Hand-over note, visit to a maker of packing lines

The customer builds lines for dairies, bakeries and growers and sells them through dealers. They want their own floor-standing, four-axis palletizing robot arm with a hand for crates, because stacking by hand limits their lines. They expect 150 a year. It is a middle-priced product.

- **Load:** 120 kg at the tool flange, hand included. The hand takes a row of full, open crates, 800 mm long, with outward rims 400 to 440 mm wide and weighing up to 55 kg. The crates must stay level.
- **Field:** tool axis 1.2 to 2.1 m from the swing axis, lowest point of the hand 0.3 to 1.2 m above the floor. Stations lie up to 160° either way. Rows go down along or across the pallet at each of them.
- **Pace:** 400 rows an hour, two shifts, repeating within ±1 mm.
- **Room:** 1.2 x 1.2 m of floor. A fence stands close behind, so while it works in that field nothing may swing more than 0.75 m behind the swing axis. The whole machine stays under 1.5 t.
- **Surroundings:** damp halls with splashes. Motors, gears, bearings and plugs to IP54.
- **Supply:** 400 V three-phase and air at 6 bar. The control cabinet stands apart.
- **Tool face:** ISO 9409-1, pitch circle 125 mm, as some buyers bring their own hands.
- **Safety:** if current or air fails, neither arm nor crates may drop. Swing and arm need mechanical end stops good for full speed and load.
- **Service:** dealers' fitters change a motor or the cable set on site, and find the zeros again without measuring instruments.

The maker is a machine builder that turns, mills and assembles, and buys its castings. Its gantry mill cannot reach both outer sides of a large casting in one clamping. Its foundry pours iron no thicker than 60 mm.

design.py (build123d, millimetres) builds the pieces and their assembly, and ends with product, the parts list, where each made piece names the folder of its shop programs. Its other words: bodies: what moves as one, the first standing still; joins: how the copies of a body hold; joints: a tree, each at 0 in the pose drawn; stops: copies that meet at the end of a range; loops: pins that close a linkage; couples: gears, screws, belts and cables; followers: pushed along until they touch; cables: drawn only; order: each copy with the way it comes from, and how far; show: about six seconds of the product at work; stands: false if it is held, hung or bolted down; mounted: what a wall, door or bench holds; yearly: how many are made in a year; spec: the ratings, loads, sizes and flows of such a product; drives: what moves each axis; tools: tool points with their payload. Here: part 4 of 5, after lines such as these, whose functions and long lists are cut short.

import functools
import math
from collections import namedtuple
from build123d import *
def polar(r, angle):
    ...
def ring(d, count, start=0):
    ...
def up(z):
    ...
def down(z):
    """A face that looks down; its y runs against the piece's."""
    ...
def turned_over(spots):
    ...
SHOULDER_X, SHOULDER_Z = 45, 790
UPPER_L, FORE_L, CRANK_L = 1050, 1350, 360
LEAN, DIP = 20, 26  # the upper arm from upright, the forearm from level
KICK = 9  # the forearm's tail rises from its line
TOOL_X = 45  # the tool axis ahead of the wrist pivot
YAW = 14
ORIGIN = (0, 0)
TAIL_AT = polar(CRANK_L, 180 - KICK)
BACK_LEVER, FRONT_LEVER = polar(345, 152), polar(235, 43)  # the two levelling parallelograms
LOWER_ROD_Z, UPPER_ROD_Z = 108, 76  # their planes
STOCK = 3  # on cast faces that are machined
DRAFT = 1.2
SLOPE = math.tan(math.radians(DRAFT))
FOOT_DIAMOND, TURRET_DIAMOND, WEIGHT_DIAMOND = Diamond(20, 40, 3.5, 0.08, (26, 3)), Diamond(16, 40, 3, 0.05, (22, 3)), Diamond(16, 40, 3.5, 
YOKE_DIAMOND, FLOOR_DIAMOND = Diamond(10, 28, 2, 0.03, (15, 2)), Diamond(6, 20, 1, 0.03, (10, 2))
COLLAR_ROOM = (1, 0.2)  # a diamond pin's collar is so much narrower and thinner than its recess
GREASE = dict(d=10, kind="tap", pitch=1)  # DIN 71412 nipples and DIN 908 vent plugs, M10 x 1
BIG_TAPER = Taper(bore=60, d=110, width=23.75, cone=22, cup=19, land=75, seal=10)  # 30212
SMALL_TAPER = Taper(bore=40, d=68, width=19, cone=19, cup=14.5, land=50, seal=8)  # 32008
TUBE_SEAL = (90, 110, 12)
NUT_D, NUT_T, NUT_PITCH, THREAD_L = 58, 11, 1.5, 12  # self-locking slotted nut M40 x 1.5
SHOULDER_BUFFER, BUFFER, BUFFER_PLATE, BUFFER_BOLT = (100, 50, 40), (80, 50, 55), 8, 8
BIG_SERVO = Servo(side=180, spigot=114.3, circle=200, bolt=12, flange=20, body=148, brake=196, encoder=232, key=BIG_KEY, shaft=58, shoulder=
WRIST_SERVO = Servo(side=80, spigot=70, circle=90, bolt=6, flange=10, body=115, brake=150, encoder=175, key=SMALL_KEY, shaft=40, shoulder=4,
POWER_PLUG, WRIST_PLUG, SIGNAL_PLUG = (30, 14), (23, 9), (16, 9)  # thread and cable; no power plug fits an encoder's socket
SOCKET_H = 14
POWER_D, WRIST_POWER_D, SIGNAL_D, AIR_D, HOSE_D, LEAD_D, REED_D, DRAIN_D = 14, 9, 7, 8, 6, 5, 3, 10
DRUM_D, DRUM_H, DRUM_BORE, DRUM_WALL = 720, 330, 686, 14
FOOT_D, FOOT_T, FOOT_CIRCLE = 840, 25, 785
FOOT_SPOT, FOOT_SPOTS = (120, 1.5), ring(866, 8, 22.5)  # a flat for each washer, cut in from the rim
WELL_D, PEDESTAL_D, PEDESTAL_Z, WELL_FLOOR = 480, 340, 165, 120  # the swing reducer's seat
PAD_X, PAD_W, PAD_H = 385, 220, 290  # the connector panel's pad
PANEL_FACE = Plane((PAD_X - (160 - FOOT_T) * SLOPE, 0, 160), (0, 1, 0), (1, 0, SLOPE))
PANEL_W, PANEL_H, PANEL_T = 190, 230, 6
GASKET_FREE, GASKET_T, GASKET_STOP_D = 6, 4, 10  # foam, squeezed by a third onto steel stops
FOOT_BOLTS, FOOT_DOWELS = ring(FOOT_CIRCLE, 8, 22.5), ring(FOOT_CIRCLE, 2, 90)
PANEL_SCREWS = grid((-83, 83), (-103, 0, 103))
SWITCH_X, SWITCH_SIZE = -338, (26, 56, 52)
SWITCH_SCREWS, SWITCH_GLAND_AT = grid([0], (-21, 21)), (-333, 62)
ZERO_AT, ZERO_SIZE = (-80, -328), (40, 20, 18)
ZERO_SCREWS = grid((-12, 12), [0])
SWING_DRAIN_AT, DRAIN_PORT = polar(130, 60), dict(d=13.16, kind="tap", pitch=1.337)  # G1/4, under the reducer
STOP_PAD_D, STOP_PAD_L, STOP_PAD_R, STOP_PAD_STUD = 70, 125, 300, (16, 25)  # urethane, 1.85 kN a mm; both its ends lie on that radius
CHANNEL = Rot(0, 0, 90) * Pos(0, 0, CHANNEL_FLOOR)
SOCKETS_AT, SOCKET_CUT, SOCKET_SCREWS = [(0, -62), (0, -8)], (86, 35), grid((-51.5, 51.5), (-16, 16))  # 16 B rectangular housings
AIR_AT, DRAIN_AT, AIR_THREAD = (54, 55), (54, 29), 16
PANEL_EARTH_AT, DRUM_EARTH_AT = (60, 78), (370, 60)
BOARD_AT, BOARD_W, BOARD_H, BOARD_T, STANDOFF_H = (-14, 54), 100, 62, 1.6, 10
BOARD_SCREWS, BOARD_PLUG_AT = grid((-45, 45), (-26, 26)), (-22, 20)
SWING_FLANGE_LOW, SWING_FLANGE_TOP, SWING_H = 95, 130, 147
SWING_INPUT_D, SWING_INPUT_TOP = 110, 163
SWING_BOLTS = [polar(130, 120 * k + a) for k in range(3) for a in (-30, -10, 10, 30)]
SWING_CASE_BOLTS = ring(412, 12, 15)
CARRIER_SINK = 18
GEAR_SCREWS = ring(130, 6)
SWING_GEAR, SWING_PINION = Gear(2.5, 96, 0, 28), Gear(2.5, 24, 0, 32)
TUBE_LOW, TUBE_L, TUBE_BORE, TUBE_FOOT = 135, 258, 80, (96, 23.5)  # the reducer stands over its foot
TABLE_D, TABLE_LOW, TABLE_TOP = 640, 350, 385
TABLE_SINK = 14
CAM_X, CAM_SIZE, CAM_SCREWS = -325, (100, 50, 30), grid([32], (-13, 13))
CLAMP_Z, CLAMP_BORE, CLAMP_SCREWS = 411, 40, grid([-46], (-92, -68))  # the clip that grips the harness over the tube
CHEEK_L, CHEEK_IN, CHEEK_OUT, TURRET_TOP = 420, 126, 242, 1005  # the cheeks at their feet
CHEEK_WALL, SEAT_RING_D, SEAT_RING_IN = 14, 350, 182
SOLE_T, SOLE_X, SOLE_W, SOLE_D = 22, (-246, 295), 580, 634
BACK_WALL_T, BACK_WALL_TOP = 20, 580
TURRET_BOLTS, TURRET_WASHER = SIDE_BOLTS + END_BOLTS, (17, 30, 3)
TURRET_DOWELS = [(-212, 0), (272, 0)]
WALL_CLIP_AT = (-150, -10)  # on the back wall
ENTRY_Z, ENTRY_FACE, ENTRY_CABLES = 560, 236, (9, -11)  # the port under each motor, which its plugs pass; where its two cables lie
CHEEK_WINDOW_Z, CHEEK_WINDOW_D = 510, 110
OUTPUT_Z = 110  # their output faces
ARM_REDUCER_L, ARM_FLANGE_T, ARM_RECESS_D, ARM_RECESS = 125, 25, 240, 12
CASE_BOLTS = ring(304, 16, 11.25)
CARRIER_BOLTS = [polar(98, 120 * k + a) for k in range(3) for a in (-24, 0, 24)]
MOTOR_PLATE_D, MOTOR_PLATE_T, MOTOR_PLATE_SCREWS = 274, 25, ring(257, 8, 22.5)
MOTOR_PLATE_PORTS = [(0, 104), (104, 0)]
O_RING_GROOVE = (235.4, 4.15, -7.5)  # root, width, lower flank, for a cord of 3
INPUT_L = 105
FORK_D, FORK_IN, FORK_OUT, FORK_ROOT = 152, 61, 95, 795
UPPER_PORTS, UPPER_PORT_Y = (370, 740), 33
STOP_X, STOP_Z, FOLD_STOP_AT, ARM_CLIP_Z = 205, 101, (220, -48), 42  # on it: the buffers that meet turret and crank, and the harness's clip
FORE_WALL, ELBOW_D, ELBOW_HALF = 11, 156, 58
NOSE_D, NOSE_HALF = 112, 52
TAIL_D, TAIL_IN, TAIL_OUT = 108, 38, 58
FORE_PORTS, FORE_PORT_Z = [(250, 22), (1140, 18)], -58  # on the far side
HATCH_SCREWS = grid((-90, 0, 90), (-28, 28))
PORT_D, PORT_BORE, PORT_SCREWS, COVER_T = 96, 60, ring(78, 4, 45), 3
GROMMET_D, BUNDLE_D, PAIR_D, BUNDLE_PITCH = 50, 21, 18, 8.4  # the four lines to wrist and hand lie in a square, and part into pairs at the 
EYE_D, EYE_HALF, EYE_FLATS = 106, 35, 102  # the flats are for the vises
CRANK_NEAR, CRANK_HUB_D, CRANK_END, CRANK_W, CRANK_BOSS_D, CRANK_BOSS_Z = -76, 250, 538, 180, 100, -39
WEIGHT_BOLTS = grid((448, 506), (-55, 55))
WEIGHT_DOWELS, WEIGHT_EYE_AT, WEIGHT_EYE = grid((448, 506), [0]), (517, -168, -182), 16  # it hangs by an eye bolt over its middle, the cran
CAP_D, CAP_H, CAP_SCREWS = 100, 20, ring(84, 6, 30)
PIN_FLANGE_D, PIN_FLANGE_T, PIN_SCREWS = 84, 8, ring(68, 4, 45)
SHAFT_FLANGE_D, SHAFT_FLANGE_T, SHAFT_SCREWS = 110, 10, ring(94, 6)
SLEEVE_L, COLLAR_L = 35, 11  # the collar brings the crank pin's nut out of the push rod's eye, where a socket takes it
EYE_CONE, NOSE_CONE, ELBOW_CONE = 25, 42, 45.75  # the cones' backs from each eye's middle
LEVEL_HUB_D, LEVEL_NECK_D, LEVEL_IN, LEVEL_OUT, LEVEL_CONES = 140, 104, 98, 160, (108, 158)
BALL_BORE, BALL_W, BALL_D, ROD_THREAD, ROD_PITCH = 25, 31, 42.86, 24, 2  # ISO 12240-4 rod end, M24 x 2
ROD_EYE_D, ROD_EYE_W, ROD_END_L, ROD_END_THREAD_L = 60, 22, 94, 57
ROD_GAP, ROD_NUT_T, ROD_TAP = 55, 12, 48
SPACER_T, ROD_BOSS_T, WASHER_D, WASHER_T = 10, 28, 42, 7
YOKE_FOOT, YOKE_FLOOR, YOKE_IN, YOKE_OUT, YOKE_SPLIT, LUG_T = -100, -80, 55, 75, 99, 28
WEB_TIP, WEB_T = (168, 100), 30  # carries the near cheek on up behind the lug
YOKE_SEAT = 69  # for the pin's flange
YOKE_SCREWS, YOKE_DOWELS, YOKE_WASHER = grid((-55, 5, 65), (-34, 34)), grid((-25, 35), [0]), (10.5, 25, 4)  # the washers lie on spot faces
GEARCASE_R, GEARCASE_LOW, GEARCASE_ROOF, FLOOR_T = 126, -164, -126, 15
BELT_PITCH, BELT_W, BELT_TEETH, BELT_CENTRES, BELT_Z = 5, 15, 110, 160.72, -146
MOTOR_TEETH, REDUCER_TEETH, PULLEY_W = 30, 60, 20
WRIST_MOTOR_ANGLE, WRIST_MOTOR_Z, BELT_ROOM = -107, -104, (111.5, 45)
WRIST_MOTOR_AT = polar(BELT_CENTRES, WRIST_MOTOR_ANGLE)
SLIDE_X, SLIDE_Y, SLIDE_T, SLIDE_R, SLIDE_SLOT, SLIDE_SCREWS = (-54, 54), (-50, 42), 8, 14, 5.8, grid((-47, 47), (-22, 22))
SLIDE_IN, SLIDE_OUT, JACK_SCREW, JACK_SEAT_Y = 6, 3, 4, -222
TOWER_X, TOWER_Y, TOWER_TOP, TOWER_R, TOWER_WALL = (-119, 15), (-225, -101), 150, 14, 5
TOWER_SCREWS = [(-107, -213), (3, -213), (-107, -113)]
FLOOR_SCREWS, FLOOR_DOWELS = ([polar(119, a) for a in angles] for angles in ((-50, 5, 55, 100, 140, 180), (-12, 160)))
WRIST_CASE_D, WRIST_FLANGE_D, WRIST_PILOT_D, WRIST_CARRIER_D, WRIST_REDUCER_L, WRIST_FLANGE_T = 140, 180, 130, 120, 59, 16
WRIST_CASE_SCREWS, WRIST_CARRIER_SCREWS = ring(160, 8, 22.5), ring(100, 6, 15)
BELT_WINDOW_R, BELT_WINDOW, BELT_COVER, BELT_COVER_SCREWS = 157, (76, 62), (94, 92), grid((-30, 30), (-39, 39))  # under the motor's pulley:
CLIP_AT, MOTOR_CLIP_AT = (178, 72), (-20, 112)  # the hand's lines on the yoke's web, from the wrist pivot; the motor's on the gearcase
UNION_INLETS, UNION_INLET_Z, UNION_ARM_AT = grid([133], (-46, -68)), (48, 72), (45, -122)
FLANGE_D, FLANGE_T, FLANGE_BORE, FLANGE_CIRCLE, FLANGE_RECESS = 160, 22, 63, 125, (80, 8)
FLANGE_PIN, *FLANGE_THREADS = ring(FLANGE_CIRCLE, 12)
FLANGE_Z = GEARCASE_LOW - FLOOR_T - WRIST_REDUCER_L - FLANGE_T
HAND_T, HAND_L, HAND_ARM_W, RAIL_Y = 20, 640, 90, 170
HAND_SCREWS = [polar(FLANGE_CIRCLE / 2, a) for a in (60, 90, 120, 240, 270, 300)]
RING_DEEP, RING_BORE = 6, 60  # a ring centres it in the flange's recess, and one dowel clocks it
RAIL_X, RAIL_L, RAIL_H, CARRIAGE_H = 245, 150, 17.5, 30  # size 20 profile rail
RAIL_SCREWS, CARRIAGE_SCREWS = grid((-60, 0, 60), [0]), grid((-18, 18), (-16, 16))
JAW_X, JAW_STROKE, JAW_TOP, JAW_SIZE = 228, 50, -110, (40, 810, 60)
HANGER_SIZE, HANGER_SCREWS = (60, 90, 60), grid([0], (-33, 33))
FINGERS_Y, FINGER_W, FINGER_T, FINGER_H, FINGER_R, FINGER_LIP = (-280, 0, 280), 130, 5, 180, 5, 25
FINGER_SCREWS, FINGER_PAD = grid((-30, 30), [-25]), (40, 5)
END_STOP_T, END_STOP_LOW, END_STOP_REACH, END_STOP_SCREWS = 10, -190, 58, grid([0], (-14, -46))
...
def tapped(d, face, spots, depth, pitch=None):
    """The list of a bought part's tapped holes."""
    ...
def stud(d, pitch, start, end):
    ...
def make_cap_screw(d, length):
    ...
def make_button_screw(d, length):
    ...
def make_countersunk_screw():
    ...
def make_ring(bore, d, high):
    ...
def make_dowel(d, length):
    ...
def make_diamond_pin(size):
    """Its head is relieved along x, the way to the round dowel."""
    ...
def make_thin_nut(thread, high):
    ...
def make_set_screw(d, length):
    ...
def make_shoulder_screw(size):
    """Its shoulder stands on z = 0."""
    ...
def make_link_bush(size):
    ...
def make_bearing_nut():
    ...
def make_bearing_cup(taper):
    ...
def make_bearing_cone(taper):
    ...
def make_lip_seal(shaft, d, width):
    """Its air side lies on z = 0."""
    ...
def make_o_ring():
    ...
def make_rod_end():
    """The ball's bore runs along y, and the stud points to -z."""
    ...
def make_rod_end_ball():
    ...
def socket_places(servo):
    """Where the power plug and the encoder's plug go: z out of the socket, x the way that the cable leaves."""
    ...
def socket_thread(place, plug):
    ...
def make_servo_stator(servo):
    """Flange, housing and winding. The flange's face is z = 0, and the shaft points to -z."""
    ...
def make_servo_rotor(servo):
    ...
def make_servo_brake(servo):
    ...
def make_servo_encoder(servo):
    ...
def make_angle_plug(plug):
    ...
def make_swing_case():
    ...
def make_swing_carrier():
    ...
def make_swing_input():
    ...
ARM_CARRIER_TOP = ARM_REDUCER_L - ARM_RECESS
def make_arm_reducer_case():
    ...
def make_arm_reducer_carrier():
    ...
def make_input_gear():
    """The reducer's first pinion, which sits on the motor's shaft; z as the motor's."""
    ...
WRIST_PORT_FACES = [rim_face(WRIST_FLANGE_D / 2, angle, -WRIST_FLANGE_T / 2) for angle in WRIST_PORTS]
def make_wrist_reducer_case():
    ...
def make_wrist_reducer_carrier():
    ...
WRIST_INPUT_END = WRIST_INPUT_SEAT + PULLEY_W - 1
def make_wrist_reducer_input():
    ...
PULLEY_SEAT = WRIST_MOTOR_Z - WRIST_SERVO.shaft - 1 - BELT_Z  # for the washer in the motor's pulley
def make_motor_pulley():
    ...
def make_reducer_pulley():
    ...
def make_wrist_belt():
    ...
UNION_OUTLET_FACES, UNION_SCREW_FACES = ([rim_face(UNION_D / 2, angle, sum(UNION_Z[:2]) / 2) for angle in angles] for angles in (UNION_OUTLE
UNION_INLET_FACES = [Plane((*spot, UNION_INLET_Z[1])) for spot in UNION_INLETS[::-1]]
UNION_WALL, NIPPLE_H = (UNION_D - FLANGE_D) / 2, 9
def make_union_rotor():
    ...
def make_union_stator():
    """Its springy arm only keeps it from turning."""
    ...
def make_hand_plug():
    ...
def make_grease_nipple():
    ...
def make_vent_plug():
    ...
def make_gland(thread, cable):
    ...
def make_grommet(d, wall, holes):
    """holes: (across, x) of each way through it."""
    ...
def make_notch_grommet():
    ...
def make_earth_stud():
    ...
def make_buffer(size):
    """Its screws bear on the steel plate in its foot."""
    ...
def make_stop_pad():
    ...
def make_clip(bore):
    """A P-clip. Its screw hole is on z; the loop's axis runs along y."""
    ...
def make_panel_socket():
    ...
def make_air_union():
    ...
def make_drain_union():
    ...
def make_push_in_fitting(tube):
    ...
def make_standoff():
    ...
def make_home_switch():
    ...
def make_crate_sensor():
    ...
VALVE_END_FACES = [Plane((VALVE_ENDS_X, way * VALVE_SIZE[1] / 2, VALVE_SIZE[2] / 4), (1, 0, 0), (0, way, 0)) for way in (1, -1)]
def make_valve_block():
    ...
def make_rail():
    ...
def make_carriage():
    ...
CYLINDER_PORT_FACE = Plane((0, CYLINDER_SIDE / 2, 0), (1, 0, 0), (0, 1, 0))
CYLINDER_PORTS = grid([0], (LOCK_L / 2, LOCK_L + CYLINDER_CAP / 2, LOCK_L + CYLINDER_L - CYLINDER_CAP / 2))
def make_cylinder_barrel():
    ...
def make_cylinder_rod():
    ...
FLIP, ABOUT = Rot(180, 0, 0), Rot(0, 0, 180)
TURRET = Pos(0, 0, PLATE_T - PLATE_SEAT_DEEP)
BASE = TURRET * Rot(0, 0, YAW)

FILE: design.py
PANEL = BASE * PANEL_FACE.offset(GASKET_T).location
BOARD = PANEL * Pos(*BOARD_AT, -STANDOFF_H) * FLIP
SWING_UNIT = Pos(0, 0, PEDESTAL_Z)
SWING_MOTOR = TURRET * Pos(*SWING_MOTOR_AT, TABLE_TOP)
SWING_SHAFT = SWING_MOTOR * Rot(0, 0, 180 / SWING_PINION.teeth)
SHOULDER = TURRET * cheek_face(1, 0).location
CHEEKS = [TURRET * cheek_face(side, 0).location for side in (1, -1)]
UPPER = SHOULDER * Rot(0, 0, 90 - LEAN)
CRANK = SHOULDER * Rot(0, 0, 180 - KICK - DIP)
ELBOW = SHOULDER * Pos(*polar(UPPER_L, 90 - LEAN))
FORE = ELBOW * Rot(0, 0, -DIP)
PUSH = SHOULDER * Pos(*polar(CRANK_L, 180 - KICK - DIP)) * Rot(0, 0, 90 - LEAN)
WRIST = ELBOW * Pos(*polar(FORE_L, -DIP))
LOWER_ROD = SHOULDER * Pos(*BACK_LEVER, LOWER_ROD_Z) * Rot(0, 0, 90 - LEAN)
UPPER_ROD = ELBOW * Pos(*FRONT_LEVER, UPPER_ROD_Z) * Rot(0, 0, -DIP)
TOOL = Pos(WRIST.position + Vector(TOOL_X, 0, 0))
WRIST_UNIT = TOOL * Pos(0, 0, GEARCASE_LOW - FLOOR_T)
WRIST_MOTOR = TOOL * Pos(*WRIST_MOTOR_AT, WRIST_MOTOR_Z)
BELT_LID = WRIST_UNIT * BELT_HATCH * FLIP
WRIST_SHAFT = WRIST_MOTOR * Rot(0, 0, WRIST_MOTOR_ANGLE)
BELT = TOOL * Pos(0, 0, BELT_Z) * Rot(0, 0, WRIST_MOTOR_ANGLE)
MOTOR_PULLEY = BELT * Pos(BELT_CENTRES, 0)
WRIST_INPUT = WRIST_UNIT * Rot(0, 0, WRIST_MOTOR_ANGLE)
UNION = TOOL * Pos(0, 0, FLANGE_Z)
HAND = UNION * Rot(0, 0, YAW)
SIDES = [HAND, HAND * ABOUT]

CASES = [cheek * Pos(0, 0, OUTPUT_Z) for cheek in CHEEKS]
CARRIERS = [UPPER * Pos(0, 0, OUTPUT_Z), CRANK * Rot(0, 0, CARRIER_TURN) * FLIP * Pos(0, 0, OUTPUT_Z)]
MOTOR_PLATES = [case * Pos(0, 0, ARM_REDUCER_L) for case in CASES]
ARM_MOTORS = [plate * Pos(0, 0, MOTOR_PLATE_T) for plate in MOTOR_PLATES]
BIG_MOTORS = [SWING_MOTOR * Rot(0, 0, -90), *ARM_MOTORS]
SHAFT = UPPER * Pos(*ELBOW_AT, -FORK_OUT)
PINS = [CRANK * Pos(*CRANK_PIN_AT, -OUTPUT_Z), FORE * Pos(*TAIL_AT, TAIL_OUT) * FLIP, WRIST * Pos(0, 0, YOKE_SEAT) * FLIP]
NUTS = [pin * Pos(0, 0, piece.outside[-1][2] - THREAD_L) for pin, piece in zip([*PINS, SHAFT], (CRANK_PIN, TAIL_PIN, WRIST_PIN, ELBOW_SHAFT))]
CAPS = [PUSH * Pos(0, 0, EYE_HALF), FORE * Pos(*TAIL_AT, -TAIL_OUT) * FLIP, WRIST * Pos(0, 0, -YOKE_OUT) * FLIP, ELBOW * Pos(0, 0, LEVEL_OUT)]
ROD_ENDS = [LOWER_ROD, LOWER_ROD * Pos(UPPER_L, 0) * ABOUT, UPPER_ROD, UPPER_ROD * Pos(FORE_L, 0) * ABOUT]
ROD_EYES = [end * Plane((0, 0, 0), (0, -1, 0), (-1, 0, 0)).location for end in ROD_ENDS]
ROD_BOSSES = [end * Pos(0, 0, ROD_SEAT + ROD_BOSS_T) * FLIP for end in ROD_ENDS]
LUG_BOLTS = [ROD_BOSSES[0], *(end * Pos(0, 0, -BALL_W / 2) for end in ROD_ENDS[1:])]  # the first goes in from outside the ear, the others through their balls
PORTS = [*(UPPER * back_face(x, UPPER_PORT_Y).location for x in UPPER_PORTS), *(FORE * Pos(*at, FORE_PORT_Z) * FLIP for at in FORE_PORTS), *(cheek * Pos(*ENTRY_AT, ENTRY_FACE) for cheek in CHEEKS)]
HATCH = FORE * HATCH_FACE.location
ARM_PAD = UPPER * LUG_FACE.location
SHOULDER_BUFFERS = [TURRET * POST_SEAT.location, UPPER * BACK_SEAT.location]
BUFFERS = [CRANK * RAISED_SEAT.location, CRANK * OPEN_SEAT.location, UPPER * FOLD_SEAT.location]
SHOE = BASE * CHANNEL
STOP_PADS = [SHOE * seat.location for seat in STOP_PAD_SEATS]
ANGLE = TURRET * ANGLE_PLACE.location
WINDOWS = [cheek * Pos(0, CHEEK_WINDOW_Z - SHOULDER_Z, CHEEK_IN + (CHEEK_WINDOW_Z - TABLE_TOP + STOCK) * SLOPE) * Rot(DRAFT, 0, 0) for cheek in CHEEKS]
POWER_PLUGS = [motor * socket_places(BIG_SERVO)[0] for motor in BIG_MOTORS]
WRIST_POWER_PLUG, WRIST_SIGNAL_PLUG = (WRIST_MOTOR * place for place in socket_places(WRIST_SERVO))
SIGNAL_PLUGS = [*(motor * socket_places(BIG_SERVO)[1] for motor in BIG_MOTORS), WRIST_SIGNAL_PLUG]
TUBE_CLIP = ANGLE * Pos(*ANGLE_THREAD.spots[0], ANGLE_T)
BUNDLE_CLIPS = [TURRET * Pos(*WALL_CLIP_AT, BACK_WALL_TOP), ARM_PAD * Pos(0, clip_tail(BUNDLE_D)[0] - ARM_CLIP_Z) * Rot(0, 0, -90)]
PAIR_CLIPS = [WRIST * Pos(CLIP_AT[0] - clip_tail(PAIR_D)[0], CLIP_AT[1], YOKE_SPLIT - WEB_T) * FLIP, TOOL * Pos(MOTOR_CLIP_AT[0], MOTOR_CLIP_AT[1] - clip_tail(PAIR_D)[0], YOKE_FOOT) * Rot(0, 0, 90)]
# A nipple's taper thread seals by itself, so it stands a little off a round face
NIPPLES = [TURRET * Pos(*TABLE_PORTS[0], TABLE_TOP), *(motor * Pos(*MOTOR_PLATE_PORTS[1]) for motor in ARM_MOTORS), WRIST_UNIT * WRIST_PORT_FACES[0].location,
           *(PUSH * face.location for face in PUSH_NIPPLES), *(FORE * face.location for face in FORE_NIPPLES), ELBOW * LEVEL_NIPPLE.location]
OUTLETS = [UPPER * HUB_OUTLET.location, CRANK * CRANK_OUTLET.location, WRIST_UNIT * WRIST_PORT_FACES[1].location]
DRAIN_FITTING = BASE * Pos(*SWING_DRAIN_AT, WELL_FLOOR) * FLIP
SET_SCREWS = [HAND * face.offset(25 - UNION_WALL).location for face in UNION_SCREW_FACES]
RAILS = [side * Pos(RAIL_X, y, -HAND_T) * FLIP for side in SIDES for y in (-RAIL_Y, RAIL_Y)]
CARRIAGES = [rail * Pos(JAW_X - RAIL_X, 0) for rail in RAILS]
HANGERS = [carriage * Pos(0, 0, CARRIAGE_H) * FLIP for carriage in CARRIAGES]
JAWS = [side * Pos(JAW_X, 0, JAW_TOP) for side in SIDES]
FINGERS = [jaw * JAW_FACE.location * Pos(y, 0) for jaw in JAWS for y in FINGERS_Y]
END_STOPS = [jaw * Plane.XZ.offset(out).location for jaw in JAWS for out in (JAW_SIZE[1] / 2, -JAW_SIZE[1] / 2 - END_STOP_T)]
LEVER = HAND * Pos(0, LEVER_Y, LEVER_TOP) * Rot(0, 0, -90 - LEVER_ANGLE)
LEVER_PINS = [LEVER * Pos(*spot, -LEVER_SIZE[2]) * FLIP for spot in ring(2 * LEVER_ARM, 2)]
JAW_PINS = [HAND * Pos(0, LEVER_Y, JAW_TOP) * turn * Pos(JAW_X, -LEVER_ARM) for turn in (Location(), ABOUT)]
TIES = [pin * Pos(TIE_RUN / 2) * Pos(0, 0, 1.75) * Rot(0, 0, math.degrees(math.atan2(TIE_RUN.Y, TIE_RUN.X))) for pin in JAW_PINS]
CYLINDERS = [side * Pos(CYLINDER_X, 0, CYLINDER_Z) * Rot(0, 90, 0) for side in SIDES]
FITTINGS = [cylinder * CYLINDER_PORT_FACE.location * Pos(*port) for cylinder in CYLINDERS for port in CYLINDER_PORTS]
BEAMS = [side * Pos(0, -END_Y, -HAND_T - ARM_SIZE[2] - BAR_SIZE[2]) for side in SIDES]
SENSOR = BEAMS[0] * Pos(SENSOR_X, 0, -BEAM_SIZE[2])
VALVE = HAND * Pos(*VALVE_AT)
HAND_PLUGS = [UNION * UNION_INLET_FACES[1].location, HAND * UNION_OUTLET_FACES[1].location, VALVE * VALVE_END_FACES[1].location]


def both_faces(place, out):
    return [place * Pos(0, 0, out), place * FLIP * Pos(0, 0, out)]


def at_each(places, spots, z=0, turn=Location()):
    return [place * Pos(*spot, z) * turn for place in places for spot in spots]


EYES = [(PUSH, EYE_CONE), (PUSH * Pos(*ELBOW_AT), EYE_CONE), (FORE * Pos(*WRIST_AT), NOSE_CONE), (ELBOW * Pos(0, 0, LEVEL_MIDDLE), (LEVEL_CONES[1] - LEVEL_CONES[0]) / 2)]
SMALL_BEARINGS = [place for eye, cone in EYES for place in both_faces(eye, cone - SMALL_TAPER.width)]
BIG_BEARINGS = both_faces(FORE, ELBOW_CONE - BIG_TAPER.width)
SPACERS = [eye * Pos(0, 0, SMALL_TAPER.cone - CONE_FRONT - cone) for eye, cone in EYES]
# The seals' lips point outward: they keep dirt out, and let the old grease go
SMALL_SEALS = [PUSH * FLIP * Pos(0, 0, EYE_HALF - SMALL_TAPER.seal), *both_faces(EYES[1][0], EYE_HALF - SMALL_TAPER.seal)[::-1], *both_faces(EYES[2][0], NOSE_HALF - SMALL_TAPER.seal)[::-1],
               ELBOW * Pos(0, 0, LEVEL_IN + SMALL_TAPER.seal) * FLIP]


def clocked(dowels, z):
    """The place of the second of two dowels, with its x along the line between them."""
    (x, y), (u, v) = dowels
    return Pos(u, v, z) * Rot(0, 0, math.degrees(math.atan2(v - y, u - x)))


def each(part, places):
    return [place * part for place in places]


if __name__ == "__main__":
    assembly = Compound(children=[
        BASE * make_base_plate(),  # Base plate-1
        BASE * make_drum(),  # Drum-1
        BASE * Pos(*FOOT_DOWELS[0], -20) * make_dowel(20, 40),  # Foot dowel-1
        BASE * clocked(FOOT_DOWELS, -20) * make_diamond_pin(FOOT_DIAMOND),  # Foot diamond pin-1
        *each(make_ring(21, 37, 3), at_each([BASE], FOOT_BOLTS, FOOT_T - FOOT_SPOT[1])),  # Foot washer
        *each(make_cap_screw(20, 50), at_each([BASE], FOOT_BOLTS, FOOT_T - FOOT_SPOT[1] + 3)),  # Foot bolt
        *each(make_stop_pad(), STOP_PADS),  # Stop pad
        SHOE * make_stop_shoe(),  # Stop shoe-1
        DRAIN_FITTING * make_push_in_fitting(DRAIN_D),  # Drain fitting-1
        PANEL * Pos(0, 0, -(GASKET_T + GASKET_FREE) / 2) * make_panel_gasket(),  # Panel gasket-1
        *each(make_ring(6.4, GASKET_STOP_D, GASKET_T), at_each([PANEL], PANEL_SCREWS, -GASKET_T)),  # Gasket stop
        PANEL * make_connector_panel(),  # Connector panel-1
        *each(make_button_screw(6, 20), at_each([PANEL], PANEL_SCREWS, PANEL_T)),  # Panel screw
        PANEL * Pos(*SOCKETS_AT[0], PANEL_T) * make_panel_socket(),  # Power socket-1
        PANEL * Pos(*SOCKETS_AT[1], PANEL_T) * make_panel_socket(),  # Signal socket-1
        *each(make_cap_screw(4, 10), at_each(at_each([PANEL], SOCKETS_AT), SOCKET_SCREWS, PANEL_T + 5)),  # Socket screw
        PANEL * Pos(*AIR_AT, PANEL_T) * make_air_union(),  # Air union-1
        PANEL * Pos(*DRAIN_AT, PANEL_T) * make_drain_union(),  # Drain union-1
        *each(make_earth_stud(), [PANEL * Pos(*PANEL_EARTH_AT, PANEL_T), BASE * Pos(*DRUM_EARTH_AT, PAD_H)]),  # Earth stud
        *each(make_standoff(), at_each([BOARD], BOARD_SCREWS, -STANDOFF_H)),  # Standoff
        BOARD * make_battery_board(),  # Battery board-1
        *each(make_cap_screw(3, 6), at_each([BOARD], BOARD_SCREWS, BOARD_T)),  # Board screw
        BASE * Pos(SWITCH_X, 0, DRUM_H) * make_home_switch(),  # Home switch-1
        *each(make_cap_screw(5, 16), at_each([BASE], moved(SWITCH_SCREWS, (SWITCH_X, 0)), DRUM_H + 8)),  # Switch screw
        BASE * Pos(*SWITCH_GLAND_AT, DRUM_H) * make_gland(12, 5),  # Switch gland-1
        BASE * Pos(*ZERO_AT, DRUM_H) * make_zero_block(),  # Zero block-1
        *each(make_cap_screw(5, 20), at_each([BASE], moved(ZERO_SCREWS, ZERO_AT), DRUM_H + ZERO_SIZE[2] - 6)),  # Zero block screw

        BASE * Pos(0, 0, TUBE_LOW) * make_cable_tube(),  # Cable tube-1

        *each(make_tube_bush(), [BASE * Pos(0, 0, WELL_FLOOR), BASE * Pos(0, 0, TUBE_LOW + TUBE_L) * FLIP]),  # Tube bush
        BASE * SWING_UNIT * make_swing_carrier(),  # Swing reducer carrier-1
        TURRET * SWING_UNIT * make_swing_case(),  # Swing reducer case-1
        TURRET * SWING_UNIT * make_swing_input(),  # Swing reducer input-1
        *each(make_cap_screw(16, 160), at_each([BASE * SWING_UNIT], SWING_BOLTS, SWING_H - CARRIER_SINK)),  # Swing carrier bolt
        TURRET * SWING_UNIT * Pos(0, 0, SWING_INPUT_TOP) * make_swing_gear(),  # Swing gear-1
        *each(make_cap_screw(8, 30), at_each([TURRET * SWING_UNIT], GEAR_SCREWS, SWING_INPUT_TOP + SWING_GEAR.high - 10)),  # Gear screw
        TURRET * make_swing_table(),  # Swing table-1
        *each(make_cap_screw(12, 100), at_each([TURRET], SWING_CASE_BOLTS, TABLE_TOP - TABLE_SINK)),  # Table bolt
        TURRET * Pos(0, 0, TABLE_TOP - 0.5) * FLIP * make_lip_seal(*TUBE_SEAL),  # Tube seal-1
        TURRET * Pos(CAM_X, 0, TABLE_TOP) * make_swing_cam(),  # Swing cam-1
        *each(make_cap_screw(8, 35), at_each([TURRET], moved(CAM_SCREWS, (CAM_X, 0)), TABLE_TOP + CAM_SIZE[2] - 9)),  # Cam screw
        ANGLE * make_harness_angle(),  # Harness angle-1
        *each(make_cap_screw(6, 14), at_each([TURRET], CLAMP_SCREWS, TABLE_TOP + ANGLE_T)),  # Angle screw
        TUBE_CLIP * make_clip(CLAMP_BORE),  # Tube clip-1
        SWING_SHAFT * Pos(0, 0, -BIG_SERVO.shoulder - PINION_L) * make_swing_pinion(),  # Swing pinion-1
        SWING_SHAFT * Pos(0, 0, -BIG_SERVO.shoulder - PINION_L - WASHER_T) * make_end_washer(),  # End washer-1
        SWING_SHAFT * Pos(0, 0, -BIG_SERVO.shoulder - PINION_L - WASHER_T) * FLIP * make_countersunk_screw(),  # Pinion screw-1

        TURRET * make_turret(),  # Turret-1
        TURRET * Pos(*TURRET_DOWELS[0], TABLE_TOP - 20) * make_dowel(16, 40),  # Turret dowel-1
        TURRET * clocked(TURRET_DOWELS, TABLE_TOP - 20) * make_diamond_pin(TURRET_DIAMOND),  # Turret diamond pin-1
        *each(make_ring(*TURRET_WASHER), at_each([TURRET], TURRET_BOLTS, TABLE_TOP + SOLE_T)),  # Turret washer
        *each(make_cap_screw(16, 55), at_each([TURRET], TURRET_BOLTS, TABLE_TOP + SOLE_T + TURRET_WASHER[2])),  # Turret bolt
        *each(make_buffer(SHOULDER_BUFFER), SHOULDER_BUFFERS),  # Shoulder buffer
        *each(make_buffer(BUFFER), BUFFERS),  # Buffer
        *each(make_cap_screw(BUFFER_BOLT, 25), at_each(SHOULDER_BUFFERS, buffer_screws(SHOULDER_BUFFER), BUFFER_PLATE) + at_each(BUFFERS, buffer_screws(BUFFER), BUFFER_PLATE)),  # Buffer screw
        *each(make_grommet(GROMMET_D, COVER_T, list(zip((POWER_D, SIGNAL_D), ENTRY_CABLES))), PORTS[4:]),  # Cheek grommet
        *each(make_grommet(CHEEK_WINDOW_D, CHEEK_WALL, [(CHEEK_WINDOW_D - 8, 0)]), WINDOWS),  # Window grommet
        *each(make_arm_reducer_case(), CASES),  # Arm reducer case
        *each(make_arm_reducer_carrier(), CARRIERS),  # Arm reducer carrier
        *each(make_input_gear(), ARM_MOTORS),  # Arm reducer input gear
        *each(make_cap_screw(10, 60), at_each(ARM_MOTORS, [ORIGIN], 13 - BIG_SERVO.shoulder - INPUT_L, FLIP)),  # Input gear screw
        *each(make_cap_screw(12, 50), at_each(CASES, CASE_BOLTS, ARM_REDUCER_L)),  # Case bolt
        *each(make_cap_screw(16, 120), at_each(CARRIERS, CARRIER_BOLTS, ARM_CARRIER_TOP - CARRIER_SINK)),  # Carrier bolt
        *each(make_motor_plate(), MOTOR_PLATES),  # Motor plate
        *each(make_o_ring(), at_each(MOTOR_PLATES, [ORIGIN], O_RING_GROOVE[2] + O_RING_GROOVE[1] / 2)),  # O-ring
        *each(make_cap_screw(8, 30), at_each(MOTOR_PLATES, MOTOR_PLATE_SCREWS, MOTOR_PLATE_T - 8)),  # Motor plate screw
        *each(make_servo_stator(BIG_SERVO), BIG_MOTORS),  # Servo stator
        *each(make_servo_rotor(BIG_SERVO), [SWING_SHAFT, *ARM_MOTORS]),  # Servo rotor
        *each(make_servo_brake(BIG_SERVO), BIG_MOTORS),  # Servo brake
        *each(make_servo_encoder(BIG_SERVO), BIG_MOTORS),  # Servo encoder
        *each(make_cap_screw(12, 40), at_each(BIG_MOTORS, servo_bolts(BIG_SERVO), BIG_SERVO.flange)),  # Motor bolt
        *each(make_angle_plug(POWER_PLUG), POWER_PLUGS),  # Power plug
        *each(make_angle_plug(SIGNAL_PLUG), SIGNAL_PLUGS),  # Signal plug
        WRIST_POWER_PLUG * make_angle_plug(WRIST_PLUG),  # Wrist power plug-1
        *each(make_grease_nipple(), NIPPLES),  # Grease nipple
        *each(make_vent_plug(), [TURRET * Pos(*TABLE_PORTS[1], TABLE_TOP), *at_each(ARM_MOTORS, MOTOR_PLATE_PORTS[:1])]),  # Vent plug
        *each(make_vent_plug(), OUTLETS),  # Outlet plug

        UPPER * make_upper_arm(),  # Upper arm-1
        CRANK * make_crank(),  # Crank-1
        CRANK * make_counterweight(),  # Counterweight-1
        CRANK * Pos(*WEIGHT_DOWELS[0], -OUTPUT_Z - 20) * make_dowel(16, 40),  # Weight dowel-1
        CRANK * clocked(WEIGHT_DOWELS, -OUTPUT_Z - 20) * make_diamond_pin(WEIGHT_DIAMOND),  # Weight diamond pin-1
        *each(make_cap_screw(20, 60), at_each([CRANK], WEIGHT_BOLTS, CRANK_NEAR - 8)),  # Weight bolt
        PUSH * make_push_rod(),  # Push rod-1
        FORE * make_forearm(),  # Forearm-1
        HATCH * make_hatch_cover(),  # Hatch cover-1
        *each(make_port_cover(), PORTS),  # Port cover
        *each(make_grommet(GROMMET_D, COVER_T, [(BUNDLE_D, 0)]), PORTS[:4]),  # Grommet
        *each(make_clip(BUNDLE_D), BUNDLE_CLIPS),  # Harness clip
        *each(make_button_screw(5, 10), at_each(PORTS, PORT_SCREWS, COVER_T) + at_each([HATCH], HATCH_SCREWS, COVER_T) + at_each([BELT_LID], BELT_COVER_SCREWS, COVER_T)),  # Cover screw

        PINS[0] * make_crank_pin(),  # Crank pin-1
        PINS[1] * make_tail_pin(),  # Tail pin-1
        PINS[2] * make_wrist_pin(),  # Wrist pin-1
        *each(make_cap_screw(6, 20), at_each(PINS, PIN_SCREWS, -PIN_FLANGE_T, FLIP)),  # Pin screw
        *each(make_pin_sleeve(), at_each(NUTS[1:3], [ORIGIN], -SLEEVE_L)),  # Pin sleeve
        NUTS[0] * Pos(0, 0, -COLLAR_L) * make_nut_collar(),  # Nut collar-1
        SHAFT * make_elbow_shaft(),  # Elbow shaft-1
        *each(make_cap_screw(8, 25), at_each([SHAFT], SHAFT_SCREWS, -SHAFT_FLANGE_T, FLIP)),  # Shaft screw
        ELBOW * make_elbow_sleeve(),  # Elbow sleeve-1
        *each(make_bearing_cup(BIG_TAPER), BIG_BEARINGS),  # Elbow bearing cup
        *each(make_bearing_cone(BIG_TAPER), BIG_BEARINGS),  # Elbow bearing cone
        FORE * Pos(0, 0, -ELBOW_SPACER.outside[-1][2] / 2) * make_elbow_spacer(),  # Elbow spacer-1
        *each(make_lip_seal(BIG_TAPER.land, BIG_TAPER.d, BIG_TAPER.seal), both_faces(FORE, ELBOW_HALF - BIG_TAPER.seal)[::-1]),  # Elbow seal
        *each(make_bearing_cup(SMALL_TAPER), SMALL_BEARINGS),  # Pivot bearing cup
        *each(make_bearing_cone(SMALL_TAPER), SMALL_BEARINGS),  # Pivot bearing cone
        *each(make_pivot_spacer(), SPACERS[:2] + SPACERS[3:]),  # Pivot spacer
        SPACERS[2] * make_nose_spacer(),  # Nose spacer-1
        *each(make_lip_seal(SMALL_TAPER.land, SMALL_TAPER.d, SMALL_TAPER.seal), SMALL_SEALS),  # Pivot seal
        *each(make_bearing_nut(), NUTS),  # Bearing nut
        *each(make_pivot_cap(), CAPS),  # Pivot cap
        *each(make_cap_screw(6, 25), at_each(CAPS, CAP_SCREWS, CAP_H - 7)),  # Cap screw

        ELBOW * make_levelling_plate(),  # Levelling plate-1
        LOWER_ROD * Rot(0, 90, 0) * make_lower_rod(),  # Lower rod-1
        UPPER_ROD * Rot(0, 90, 0) * make_upper_rod(),  # Upper rod-1
        *each(make_rod_end(), ROD_EYES),  # Rod end
        *each(make_rod_end_ball(), ROD_EYES),  # Rod end ball
        *each(make_thin_nut(ROD_THREAD, ROD_NUT_T), [end * Pos(ROD_GAP - ROD_NUT_T, 0) * Rot(0, 90, 0) for end in ROD_ENDS]),  # Rod nut
        *each(make_rod_spacer(), at_each(ROD_BOSSES, [ORIGIN], ROD_BOSS_T)),  # Rod spacer
        *each(make_lug_pin(), LUG_BOLTS),  # Lug pin
        *each(make_ring(*LUG_WASHER), at_each(LUG_BOLTS, [ORIGIN], ROD_PIN_GRIP)),  # Lug washer
        *each(make_thin_nut(LUG_THREAD, LUG_NUT_T), at_each(LUG_BOLTS, [ORIGIN], ROD_PIN_GRIP + LUG_WASHER[2])),  # Lug nut

        WRIST * make_wrist_yoke(),  # Wrist yoke-1
        TOOL * make_wrist_gearcase(),  # Wrist gearcase-1
        TOOL * Pos(*YOKE_DOWELS[0], YOKE_FOOT - 14) * make_dowel(10, 30),  # Yoke dowel-1
        TOOL * clocked(YOKE_DOWELS, YOKE_FOOT - 14) * make_diamond_pin(YOKE_DIAMOND),  # Yoke diamond pin-1
        *each(make_ring(*YOKE_WASHER), at_each([TOOL], YOKE_SCREWS, YOKE_FLOOR)),  # Yoke washer
        *each(make_cap_screw(10, 45), at_each([TOOL], YOKE_SCREWS, YOKE_FLOOR + YOKE_WASHER[2])),  # Yoke screw
        WRIST_MOTOR * make_servo_stator(WRIST_SERVO),  # Wrist servo stator-1
        WRIST_SHAFT * make_servo_rotor(WRIST_SERVO),  # Wrist servo rotor-1
        WRIST_MOTOR * make_servo_brake(WRIST_SERVO),  # Wrist servo brake-1
        WRIST_MOTOR * make_servo_encoder(WRIST_SERVO),  # Wrist servo encoder-1
        *each(make_cap_screw(6, 16), at_each([WRIST_MOTOR], servo_bolts(WRIST_SERVO), WRIST_SERVO.flange)),  # Wrist motor screw
        WRIST_MOTOR * make_motor_slide(),  # Motor slide-1
        *each(make_ring(5.3, 10, 1), at_each([WRIST_MOTOR], SLIDE_SCREWS)),  # Slide washer
        *each(make_cap_screw(5, 20), at_each([WRIST_MOTOR], SLIDE_SCREWS, 1)),  # Slide screw
        TOOL * JACK_FACE.location * make_cap_screw(JACK_SCREW, 30),  # Jack screw-1
        MOTOR_PULLEY * make_motor_pulley(),  # Motor pulley-1
        BELT * make_reducer_pulley(),  # Reducer pulley-1
        BELT * make_wrist_belt(),  # Wrist belt-1
        *each(make_gear_washer(), [MOTOR_PULLEY * Pos(0, 0, PULLEY_SEAT - 4), BELT * Pos(0, 0, PULLEY_W / 2)]),  # Gear washer
        *each(make_button_screw(6, 16), [MOTOR_PULLEY * Pos(0, 0, PULLEY_SEAT - 4) * FLIP, BELT * Pos(0, 0, PULLEY_W / 2 + 4)]),  # Washer screw
        TOOL * Pos(0, 0, GEARCASE_LOW) * make_wrist_floor(),  # Wrist floor-1
        *each(make_cap_screw(6, 25), at_each([WRIST_UNIT], FLOOR_SCREWS, 0, FLIP)),  # Floor screw
        TOOL * Pos(*FLOOR_DOWELS[0], GEARCASE_LOW - 10) * make_dowel(6, 20),  # Floor dowel-1
        TOOL * clocked(FLOOR_DOWELS, GEARCASE_LOW + 10) * FLIP * make_diamond_pin(FLOOR_DIAMOND),  # Floor diamond pin-1
        BELT_LID * make_belt_cover(),  # Belt cover-1
        WRIST_UNIT * make_wrist_reducer_case(),  # Wrist reducer case-1
        WRIST_UNIT * Rot(0, 0, YAW) * make_wrist_reducer_carrier(),  # Wrist reducer carrier-1
        WRIST_INPUT * make_wrist_reducer_input(),  # Wrist reducer input-1
        *each(make_cap_screw(8, 30), at_each([WRIST_UNIT], WRIST_CASE_SCREWS, -WRIST_FLANGE_T, FLIP)),  # Wrist reducer screw
        TOOL * make_wrist_cover(),  # Wrist cover-1
        *each(make_cap_screw(6, 90), at_each([WRIST_UNIT], TOWER_SCREWS, 0, FLIP)),  # Wrist cover screw
        TOOL * Pos(TOWER_X[0], TOWER_NOTCH[0], YOKE_FOOT) * make_notch_grommet(),  # Notch grommet-1
        *each(make_clip(PAIR_D), PAIR_CLIPS),  # Hose clip
        *each(make_button_screw(6, 10), at_each([*PAIR_CLIPS, *BUNDLE_CLIPS, TUBE_CLIP], [ORIGIN], 2)),  # Clip screw
        HAND * make_tool_flange(),  # Tool flange-1
        *each(make_cap_screw(8, 25), at_each([HAND], WRIST_CARRIER_SCREWS, 10, FLIP)),  # Flange screw
        HAND * make_union_rotor(),  # Union rotor-1
        UNION * make_union_stator(),  # Union stator-1
        *each(make_set_screw(6, 25), SET_SCREWS),  # Union set screw
        UNION * Pos(*UNION_ARM_AT, FLANGE_T + WRIST_REDUCER_L - 2) * FLIP * make_cap_screw(6, 14),  # Union screw-1
        *each(make_hand_plug(), HAND_PLUGS),  # Hand plug

        HAND * make_hand_plate(),  # Hand plate-1
        HAND * Pos(0, 0, -RING_DEEP) * make_centring_ring(),  # Centring ring-1
        HAND * Pos(*FLANGE_PIN, -16) * make_dowel(10, 26),  # Hand dowel-1
        *each(make_cap_screw(10, 35), at_each([HAND], HAND_SCREWS, -HAND_T, FLIP)),  # Hand screw
        *each(make_rail(), RAILS),  # Rail
        *each(make_cap_screw(5, 20), at_each(RAILS, RAIL_SCREWS, RAIL_H - 8.5)),  # Rail screw
        *each(make_carriage(), CARRIAGES),  # Carriage
        *each(make_jaw_hanger(), HANGERS),  # Jaw hanger
        *each(make_cap_screw(5, 40), at_each(HANGERS, CARRIAGE_SCREWS, HANGER_SINK - HANGER_SIZE[2], FLIP)),  # Hanger screw
        *each(make_jaw_beam(), JAWS),  # Jaw beam
        *each(make_cap_screw(8, 50), at_each(JAWS, JAW_SCREWS, 25 - JAW_SIZE[2], FLIP)),  # Jaw screw
        *each(make_finger(), FINGERS),  # Finger
        *each(make_cap_screw(8, 20), at_each(FINGERS, FINGER_SCREWS, FINGER_T)),  # Finger screw
        *each(make_finger_pad(), at_each(FINGERS, [(0, FINGER_T + FINGER_R - FINGER_H)], FINGER_T)),  # Finger pad
        *each(make_end_stop(), END_STOPS),  # End stop
        *each(make_cap_screw(8, 30), at_each([jaw * end.location for jaw in JAWS for end in JAW_ENDS], END_STOP_SCREWS, END_STOP_T)),  # End stop screw
        *each(make_drive_block(), at_each(JAWS, [(JAW_SIZE[0] / 2, 0)])),  # Drive block
        *each(make_cap_screw(8, 45), at_each([jaw * JAW_BACK.location for jaw in JAWS], BLOCK_SCREWS, BLOCK_SIZE[0])),  # Block screw
        LEVER * make_jaw_lever(),  # Jaw lever-1
        LEVER * Pos(0, 0, LEVER_PIN_Z) * FLIP * make_shoulder_screw(LEVER_PIN),  # Lever pin-1
        *each(make_tie_bar(), TIES),  # Tie bar
        *each(make_link_bush(LEVER_BUSH), [LEVER * FLIP, LEVER * Pos(0, 0, -LEVER_SIZE[2])]),  # Lever bush
        *each(make_link_bush(TIE_BUSH), at_each(TIES, ring(TIE_RUN.length, 2))),  # Link bush
        *each(make_shoulder_screw(TIE_PIN), LEVER_PINS + JAW_PINS),  # Tie pin
        *each(make_cylinder_bracket(), at_each(SIDES, [(BRACKET_X, 0)], -HAND_T)),  # Cylinder bracket
        *each(make_cylinder_barrel(), CYLINDERS),  # Cylinder barrel
        *each(make_cylinder_rod(), CYLINDERS),  # Cylinder rod
        *each(make_cap_screw(6, 30), at_each(CYLINDERS, CYLINDER_SCREWS, BRACKET_SIZE[0])),  # Cylinder screw
        *each(make_push_in_fitting(HOSE_D), FITTINGS),  # Push-in fitting
        *each(make_end_arm(), at_each(SIDES, [(0, ARM_Y)], -HAND_T)),  # End arm
        *each(make_cap_screw(8, 25), at_each(SIDES, moved(BRACKET_SCREWS, (BRACKET_X, 0)), -9) + at_each(SIDES, moved(ARM_SCREWS, (0, ARM_Y)), -9)),  # Plate screw
        *each(make_end_bar(), at_each(BEAMS, [ORIGIN], BAR_SIZE[2])),  # End bar
        *each(make_guard_beam(), BEAMS),  # Guard beam
        *each(make_cap_screw(8, 40), at_each(BEAMS, BEAM_SCREWS, -BEAM_WALL, FLIP)),  # Beam screw
        SENSOR * make_crate_sensor(),  # Crate sensor-1
        *each(make_cap_screw(5, 45), at_each([SENSOR], SENSOR_SCREWS, -SENSOR_SIZE[2], FLIP)),  # Sensor screw
        VALVE * make_valve_block(),  # Valve block-1
        *each(make_cap_screw(5, 30), at_each([VALVE], VALVE_SCREWS, VALVE_SIZE[2] / 2)),  # Valve screw
    ])


# The product

WHITE, GREY, MINT, BLACK, ORANGE = "#e4e4ea paint", "#808c90 paint", "#b4d2c4 paint", "#17181a paint", "#dc6038 paint"
IRON, ALLOY, BAR_ALLOY, SHAFT_STEEL, GEAR_STEEL, STEEL = "ductile iron", "aluminium A356", "aluminium 6061-T6", "alloy steel 42CrMo4", "case-hardening steel 16MnCr5", "mild steel S235"

MADE = {
    "Base plate": (STEEL, "#4c5c56 paint"), "Drum": ("cast iron", GREY), "Panel gasket": ("foam", "black rubber"), "Connector panel": (STEEL, "#9aa0a4 paint"),
    "Battery board": ("FR4", "green plastic"), "Zero block": (BAR_ALLOY, "anodised aluminium"), "Cable tube": ("steel C45", "ground steel"),
    "Swing gear": (GEAR_STEEL, "ground steel"), "Swing pinion": (GEAR_STEEL, "ground steel"), "End washer": ("steel C45", "blackened steel"),
    "Swing table": (IRON, WHITE), "Swing cam": (STEEL, WHITE), "Turret": (IRON, WHITE), "Motor plate": (BAR_ALLOY, WHITE),
    "Upper arm": (IRON, WHITE), "Crank": (IRON, WHITE), "Counterweight": ("cast steel", WHITE), "Push rod": (IRON, WHITE),
    "Forearm": (ALLOY, WHITE), "Hatch cover": (STEEL, "#4a5060 paint"), "Port cover": (STEEL, WHITE),
    "Crank pin": (SHAFT_STEEL, "ground steel"), "Tail pin": (SHAFT_STEEL, "ground steel"), "Wrist pin": (SHAFT_STEEL, "ground steel"), "Pin sleeve": (SHAFT_STEEL, "ground steel"),
    "Elbow shaft": (SHAFT_STEEL, "ground steel"), "Elbow sleeve": (SHAFT_STEEL, "ground steel"), "Pivot cap": (BAR_ALLOY, WHITE),
    "Levelling plate": (IRON, WHITE), "Lower rod": ("structural steel S355", WHITE), "Upper rod": ("structural steel S355", WHITE), "Rod spacer": ("steel C45", "zinc steel"),
    "Wrist yoke": (ALLOY, WHITE), "Wrist gearcase": (ALLOY, WHITE), "Wrist floor": (BAR_ALLOY, WHITE), "Wrist cover": (ALLOY, WHITE),
    "Motor slide": (STEEL, "zinc steel"), "Gear washer": ("steel C45", "blackened steel"), "Tool flange": ("steel C45", "blackened steel"),
    "Hand plate": (BAR_ALLOY, MINT), "End arm": (BAR_ALLOY, MINT), "End bar": (BAR_ALLOY, MINT), "Guard beam": (STEEL, ORANGE), "Jaw hanger": (BAR_ALLOY, MINT), "Jaw beam": (BAR_ALLOY, BLACK),
    "Finger": ("stainless steel 304", "stainless steel"), "Drive block": (BAR_ALLOY, BLACK), "Cylinder bracket": (BAR_ALLOY, BLACK),
    "Finger pad": ("rubber NBR", "black rubber"), "End stop": ("structural steel S355", BLACK), "Jaw lever": (BAR_ALLOY, BLACK), "Tie bar": (BAR_ALLOY, BLACK), "Centring ring": ("steel C45", "blackened steel"),
    "Pivot spacer": (SHAFT_STEEL, "ground steel"), "Nose spacer": (SHAFT_STEEL, "ground steel"), "Elbow spacer": (SHAFT_STEEL, "ground steel"), "Lug pin": (SHAFT_STEEL, "zinc steel"),
    "Stop shoe": ("steel C45", "blackened steel"), "Tube bush": ("acetal (POM)", "black plastic"), "Harness angle": (STEEL, "zinc steel"), "Nut collar": (SHAFT_STEEL, "ground steel"), "Belt cover": (STEEL, WHITE),
}
CAP_SCREW_SIZES = {
    "Foot bolt": "20x50", "Socket screw": "4x10", "Board screw": "3x6", "Switch screw": "5x16", "Zero block screw": "5x20", "Swing carrier bolt": "16x160", "Gear screw": "8x30",
    "Table bolt": "12x100", "Cam screw": "8x35", "Turret bolt": "16x55", "Input gear screw": "10x60", "Case bolt": "12x50", "Carrier bolt": "16x120", "Motor plate screw": "8x30",
    "Motor bolt": "12x40", "Weight bolt": "20x60", "Pin screw": "6x20", "Shaft screw": "8x25", "Cap screw": "6x25", "Yoke screw": "10x45", "Wrist motor screw": "6x16",
    "Floor screw": "6x25", "Wrist reducer screw": "8x30", "Wrist cover screw": "6x90", "Flange screw": "8x25", "Hand screw": "10x35", "Rail screw": "5x20", "Hanger screw": "5x40",
    "Jaw screw": "8x50", "Finger screw": "8x20", "Cylinder screw": "6x30", "Plate screw": "8x25", "Beam screw": "8x40", "Sensor screw": "5x45", "Valve screw": "5x30",
    "Angle screw": "6x14", "Slide screw": "5x20", "Union screw": "6x14", "End stop screw": "8x30", "Block screw": "8x45", "Buffer screw": "8x25", "Jack screw": "4x30",
}
STANDARD = {
    **{name: f"ISO4762 M{size}" for name, size in CAP_SCREW_SIZES.items()},
    "Panel screw": "ISO7380 M6x20", "Washer screw": "ISO7380 M6x16", "Clip screw": "ISO7380 M6x10", "Cover screw": "ISO7380 M5x10", "Pinion screw": "ISO10642 M10x30", "Foot washer": "ISO7089 M20",
    "Rod nut": "ISO4035 M24x2", "Turret dowel": "ISO2338 16x40", "Yoke dowel": "ISO2338 10x30", "Floor dowel": "ISO2338 6x20", "Hand dowel": "ISO2338 10x26", "O-ring": "ORING 234x3",
    "Foot dowel": "ISO2338 20x40", "Weight dowel": "ISO2338 16x40", "Turret washer": "ISO7089 M16", "Lug nut": "ISO4035 M20x1.5", "Slide washer": "ISO7089 M5", "Union set screw": "ISO4026 M6x25",
}
PAINTED_OVER = ("Turret bolt", "Turret washer", "Jack screw", "Case bolt", "Motor plate screw", "Weight bolt", "Pin screw", "Shaft screw", "Rod nut", "Lug nut")
BIG_SERVO_NAME = "AC servo motor 400 V 4.5 kW, 28.6 N m at 1500 rpm, 71 N m and 3000 rpm at most, with shaft seal, 24 V spring brake 43 N m and multi-turn absolute encoder"
WRIST_SERVO_NAME = "AC servo motor 400 V 1 kW, 3.18 N m at 3000 rpm, with shaft seal, 24 V spring brake and multi-turn absolute encoder"
SWING_REDUCER_NAME = "hollow cycloidal reducer size 320C, 35.61 : 1, 3136 N m, with main bearings, seals and centre input"
ARM_REDUCER_NAME = "cycloidal reducer size 500N, 159 : 1, 4900 N m, with main bearings, seal and input gear"
WRIST_REDUCER_NAME = "cycloidal reducer size 42N, 41 : 1, 412 N m, with main bearings, seals on output and input shaft, and its own grease ports"
CYLINDER_NAME = "ISO air cylinder 40 x 50, magnetic piston with two reed switches, 754 N at 6 bar, with a spring-applied rod lock of 1400 N"
UNION_NAME = "through-bore rotary union and slip ring, bore 160, one passage for air at 10 bar and 8 rings of 24 V 2 A, with M12 sockets"
RAIL_NAME = "profile rail and carriage 20, standard, 150 long, 17.8 kN"
ROD_END_NAME = "rod end M24 x 2, male, right-hand, bore 25, 68 kN"  # lined, so that it needs no grease; half a turn sets a rod's length by 1, and the hand's level by a quarter of a degree


def bought(name, material, finish, grams, threads=(), **more):
    return {"bought": name, "material": material, "finish": finish, "grams": grams, **({"threads": list(threads)} if threads else {}), **more}


def diamond_pin(size, grams):
    return bought(f"hardened diamond locating pin, press-in shank {size.d:g}, head {size.d - size.play:g} with lands of {size.land:g}, collar {size.recess[0] - COLLAR_ROOM[0]:g}, {size.length:g} long", "steel", "ground steel", grams)


def screwed_in(d, pitch, length):
    return stud(d, pitch, (0, 0, 0), (0, 0, -length))


def hand_socket(face):
    return socket_thread(face.location, [HAND_PLUG_D])


def servo_pieces(prefix, name, servo, grams):
    power, signal = socket_places(servo)
    big = servo is BIG_SERVO
    return {
        f"{prefix} stator": bought(name, "steel", BLACK, grams[0], socket_thread(power, POWER_PLUG) if big else ()),
        f"{prefix} rotor": bought(name, "steel", "ground steel", grams[1], tapped(servo.screw, down(-servo.shaft), [ORIGIN], 2.8 * servo.screw)),
        f"{prefix} brake": bought(name, "steel", BLACK, grams[2]),
        f"{prefix} encoder": bought(name, "aluminium", BLACK, grams[3], socket_thread(signal, SIGNAL_PLUG) + ([] if big else socket_thread(power, WRIST_PLUG))),
    }


BOUGHT = {
    **servo_pieces("Servo", BIG_SERVO_NAME, BIG_SERVO, (13500, 5200, 4000, 800)),
    **servo_pieces("Wrist servo", WRIST_SERVO_NAME, WRIST_SERVO, (2100, 900, 700, 200)),
    "Swing reducer case": bought(SWING_REDUCER_NAME, "steel", "steel", 32000, tapped(12, up(SWING_FLANGE_TOP), SWING_CASE_BOLTS, SWING_FLANGE_TOP - SWING_FLANGE_LOW)),
    "Swing reducer carrier": bought(SWING_REDUCER_NAME, "steel", "ground steel", 47500),
    "Swing reducer input": bought(SWING_REDUCER_NAME, "steel", "ground steel", 3500, tapped(8, up(SWING_INPUT_TOP), GEAR_SCREWS, 15)),
    "Arm reducer case": bought(ARM_REDUCER_NAME, "steel", WHITE, 20000, tapped(8, up(ARM_REDUCER_L), MOTOR_PLATE_SCREWS, 18)),
    "Arm reducer carrier": bought(ARM_REDUCER_NAME, "steel", "ground steel", 36000),
    "Arm reducer input gear": bought(ARM_REDUCER_NAME, "steel", "ground steel", 750),
    "Wrist reducer case": bought(WRIST_REDUCER_NAME, "steel", "steel", 3000, [thread for face in WRIST_PORT_FACES for thread in tapped(GREASE["d"], face, [ORIGIN], 10, GREASE["pitch"])]),
    "Wrist reducer carrier": bought(WRIST_REDUCER_NAME, "steel", "ground steel", 4000, tapped(8, down(-WRIST_REDUCER_L), turned_over(WRIST_CARRIER_SCREWS), 18)),
    "Wrist reducer input": bought(WRIST_REDUCER_NAME, "steel", "ground steel", 280, tapped(6, up(WRIST_INPUT_END), [ORIGIN], 15)),
    "Elbow bearing cup": bought("taper roller bearing 30212, 60 x 110 x 23.75", "bearing steel 100Cr6", "ground steel", 300),
    "Elbow bearing cone": bought("taper roller bearing 30212, 60 x 110 x 23.75", "bearing steel 100Cr6", "ground steel", 590),
    "Pivot bearing cup": bought("taper roller bearing 32008, 40 x 68 x 19", "bearing steel 100Cr6", "ground steel", 90),
    "Pivot bearing cone": bought("taper roller bearing 32008, 40 x 68 x 19", "bearing steel 100Cr6", "ground steel", 185),
    "Motor pulley": bought("timing pulley HTD 5M, 30 teeth, 15 mm belt, without flanges, long hub, bore 19, keyway", "aluminium 6061", "aluminium", 112),
    "Reducer pulley": bought("timing pulley HTD 5M, 60 teeth, 15 mm belt, flanged, bore 19, keyway", "aluminium 6061", "aluminium", 355),
    "Wrist belt": bought("timing belt round-tooth 5 mm, 15 wide, endless, 550 long, 110 teeth", "rubber", "black rubber", 28, flexible=True),
    "Union stator": bought(UNION_NAME, "aluminium", BLACK, 1400, hand_socket(UNION_INLET_FACES[1])),
    "Union rotor": bought(UNION_NAME, "aluminium", BLACK, 1500, hand_socket(UNION_OUTLET_FACES[1]) + [thread for face in UNION_SCREW_FACES for thread in tapped(6, face, [ORIGIN], UNION_WALL)]),
    "Hand plug": bought("keyed straight plug M12, 8 poles, 30 V 2 A", "PA6", "black plastic", 20, tapped(HAND_PLUG_D, down(2), [ORIGIN], SOCKET_H - 2, 1)),
    "Lever pin": bought("shoulder screw 16 x 60, M12, ISO 7379, 12.9", "alloy steel 12.9", "blackened steel", 140, screwed_in(LEVER_PIN.thread, 1.75, LEVER_PIN.thread_length)),
    "Lever bush": bought("flanged polymer sleeve bearing, bore 16, outside 18, 12 long, flange 24 x 1", "filled pa6 with solid lubricant", "dark grey plastic", 1.2),
    "Tie pin": bought("shoulder screw 10 x 12, M8, ISO 7379, 12.9", "alloy steel 12.9", "blackened steel", 22, screwed_in(TIE_PIN.thread, 1.25, TIE_PIN.thread_length)),
    "Link bush": bought("flanged polymer sleeve bearing, bore 10, outside 12, 10 long, flange 18 x 1", "filled pa6 with solid lubricant", "dark grey plastic", 0.7),
    "Foot diamond pin": diamond_pin(FOOT_DIAMOND, 79), "Turret diamond pin": diamond_pin(TURRET_DIAMOND, 51), "Weight diamond pin": diamond_pin(WEIGHT_DIAMOND, 52),
    "Yoke diamond pin": diamond_pin(YOKE_DIAMOND, 14), "Floor diamond pin": diamond_pin(FLOOR_DIAMOND, 3.9),
    "Lug washer": bought("hardened heavy washer 21 x 44 x 4", "steel", WHITE, 37),
    "Yoke washer": bought("heavy washer DIN 7349, 10.5 x 25 x 4", "steel", "zinc steel", 12.5),
    "Elbow seal": bought("rotary shaft seal 75 x 110 x 10, type A, nbr", "rubber NBR", "black rubber", 85),
    "Pivot seal": bought("rotary shaft seal 50 x 68 x 8, type A, nbr", "rubber NBR", "black rubber", 28),
    "Tube seal": bought("rotary shaft seal 90 x 110 x 12, type A, nbr", "rubber NBR", "black rubber", 80),
    "Bearing nut": bought("self-locking slotted bearing nut M40 x 1.5", "steel", "zinc steel", 105, tapped(SMALL_TAPER.bore, up(NUT_T), [ORIGIN], NUT_T, NUT_PITCH)),
    "Rod end": bought(ROD_END_NAME, "zinc steel", "zinc steel", 480.7, stud(ROD_THREAD, ROD_PITCH, (0, 0, -ROD_END_L), (0, 0, ROD_END_THREAD_L - ROD_END_L))),
    "Rod end ball": bought(ROD_END_NAME, "bearing steel", "chrome", 169.3),
    "Shoulder buffer": bought("urethane block buffer 100 x 50 x 40, 95 Shore A, on a steel plate, counterbored for two M8", "rubber", "#6b5a30 rubber", 480),
    "Buffer": bought("urethane block buffer 80 x 50 x 55, 95 Shore A, on a steel plate, counterbored for two M8", "rubber", "#6b5a30 rubber", 450),
    "Stop pad": bought("urethane buffer 70 x 125, 95 Shore A, with M16 stud", "rubber", "#6b5a30 rubber", 700, screwed_in(STOP_PAD_STUD[0], 2, STOP_PAD_STUD[1])),
    "Grease nipple": bought("grease nipple DIN 71412 A M10 x 1", "steel", "zinc steel", 7, screwed_in(10, 1, 5.5)),
    "Vent plug": bought("screw plug DIN 908 M10 x 1", "steel", "zinc steel", 7, screwed_in(10, 1, 8)),
    "Outlet plug": bought("screw plug DIN 906 M10 x 1, taper thread, with collar", "steel", "zinc steel", 7, screwed_in(10, 1, 8)),
    "Cheek grommet": bought("slit rubber grommet that grips cables of 14 and 7, for a hole of 50 in 3 mm", "rubber", "#d4d4d8 rubber", 24),
    "Switch gland": bought("cable gland M12 x 1.5", "PA6", "black plastic", 5, screwed_in(12, 1.5, 8)),
    "Grommet": bought("slit rubber grommet that grips a bundle of 21, for a hole of 50 in 3 mm", "rubber", "black rubber", 21),
    "Window grommet": bought("rubber edge grommet, bore 102, for a hole of 110 in 14 mm", "rubber", "black rubber", 42),
    "Notch grommet": bought("slit rubber grommet 32 x 20 for a wall of 5, cables of 9 and 7", "rubber", "black rubber", 6),
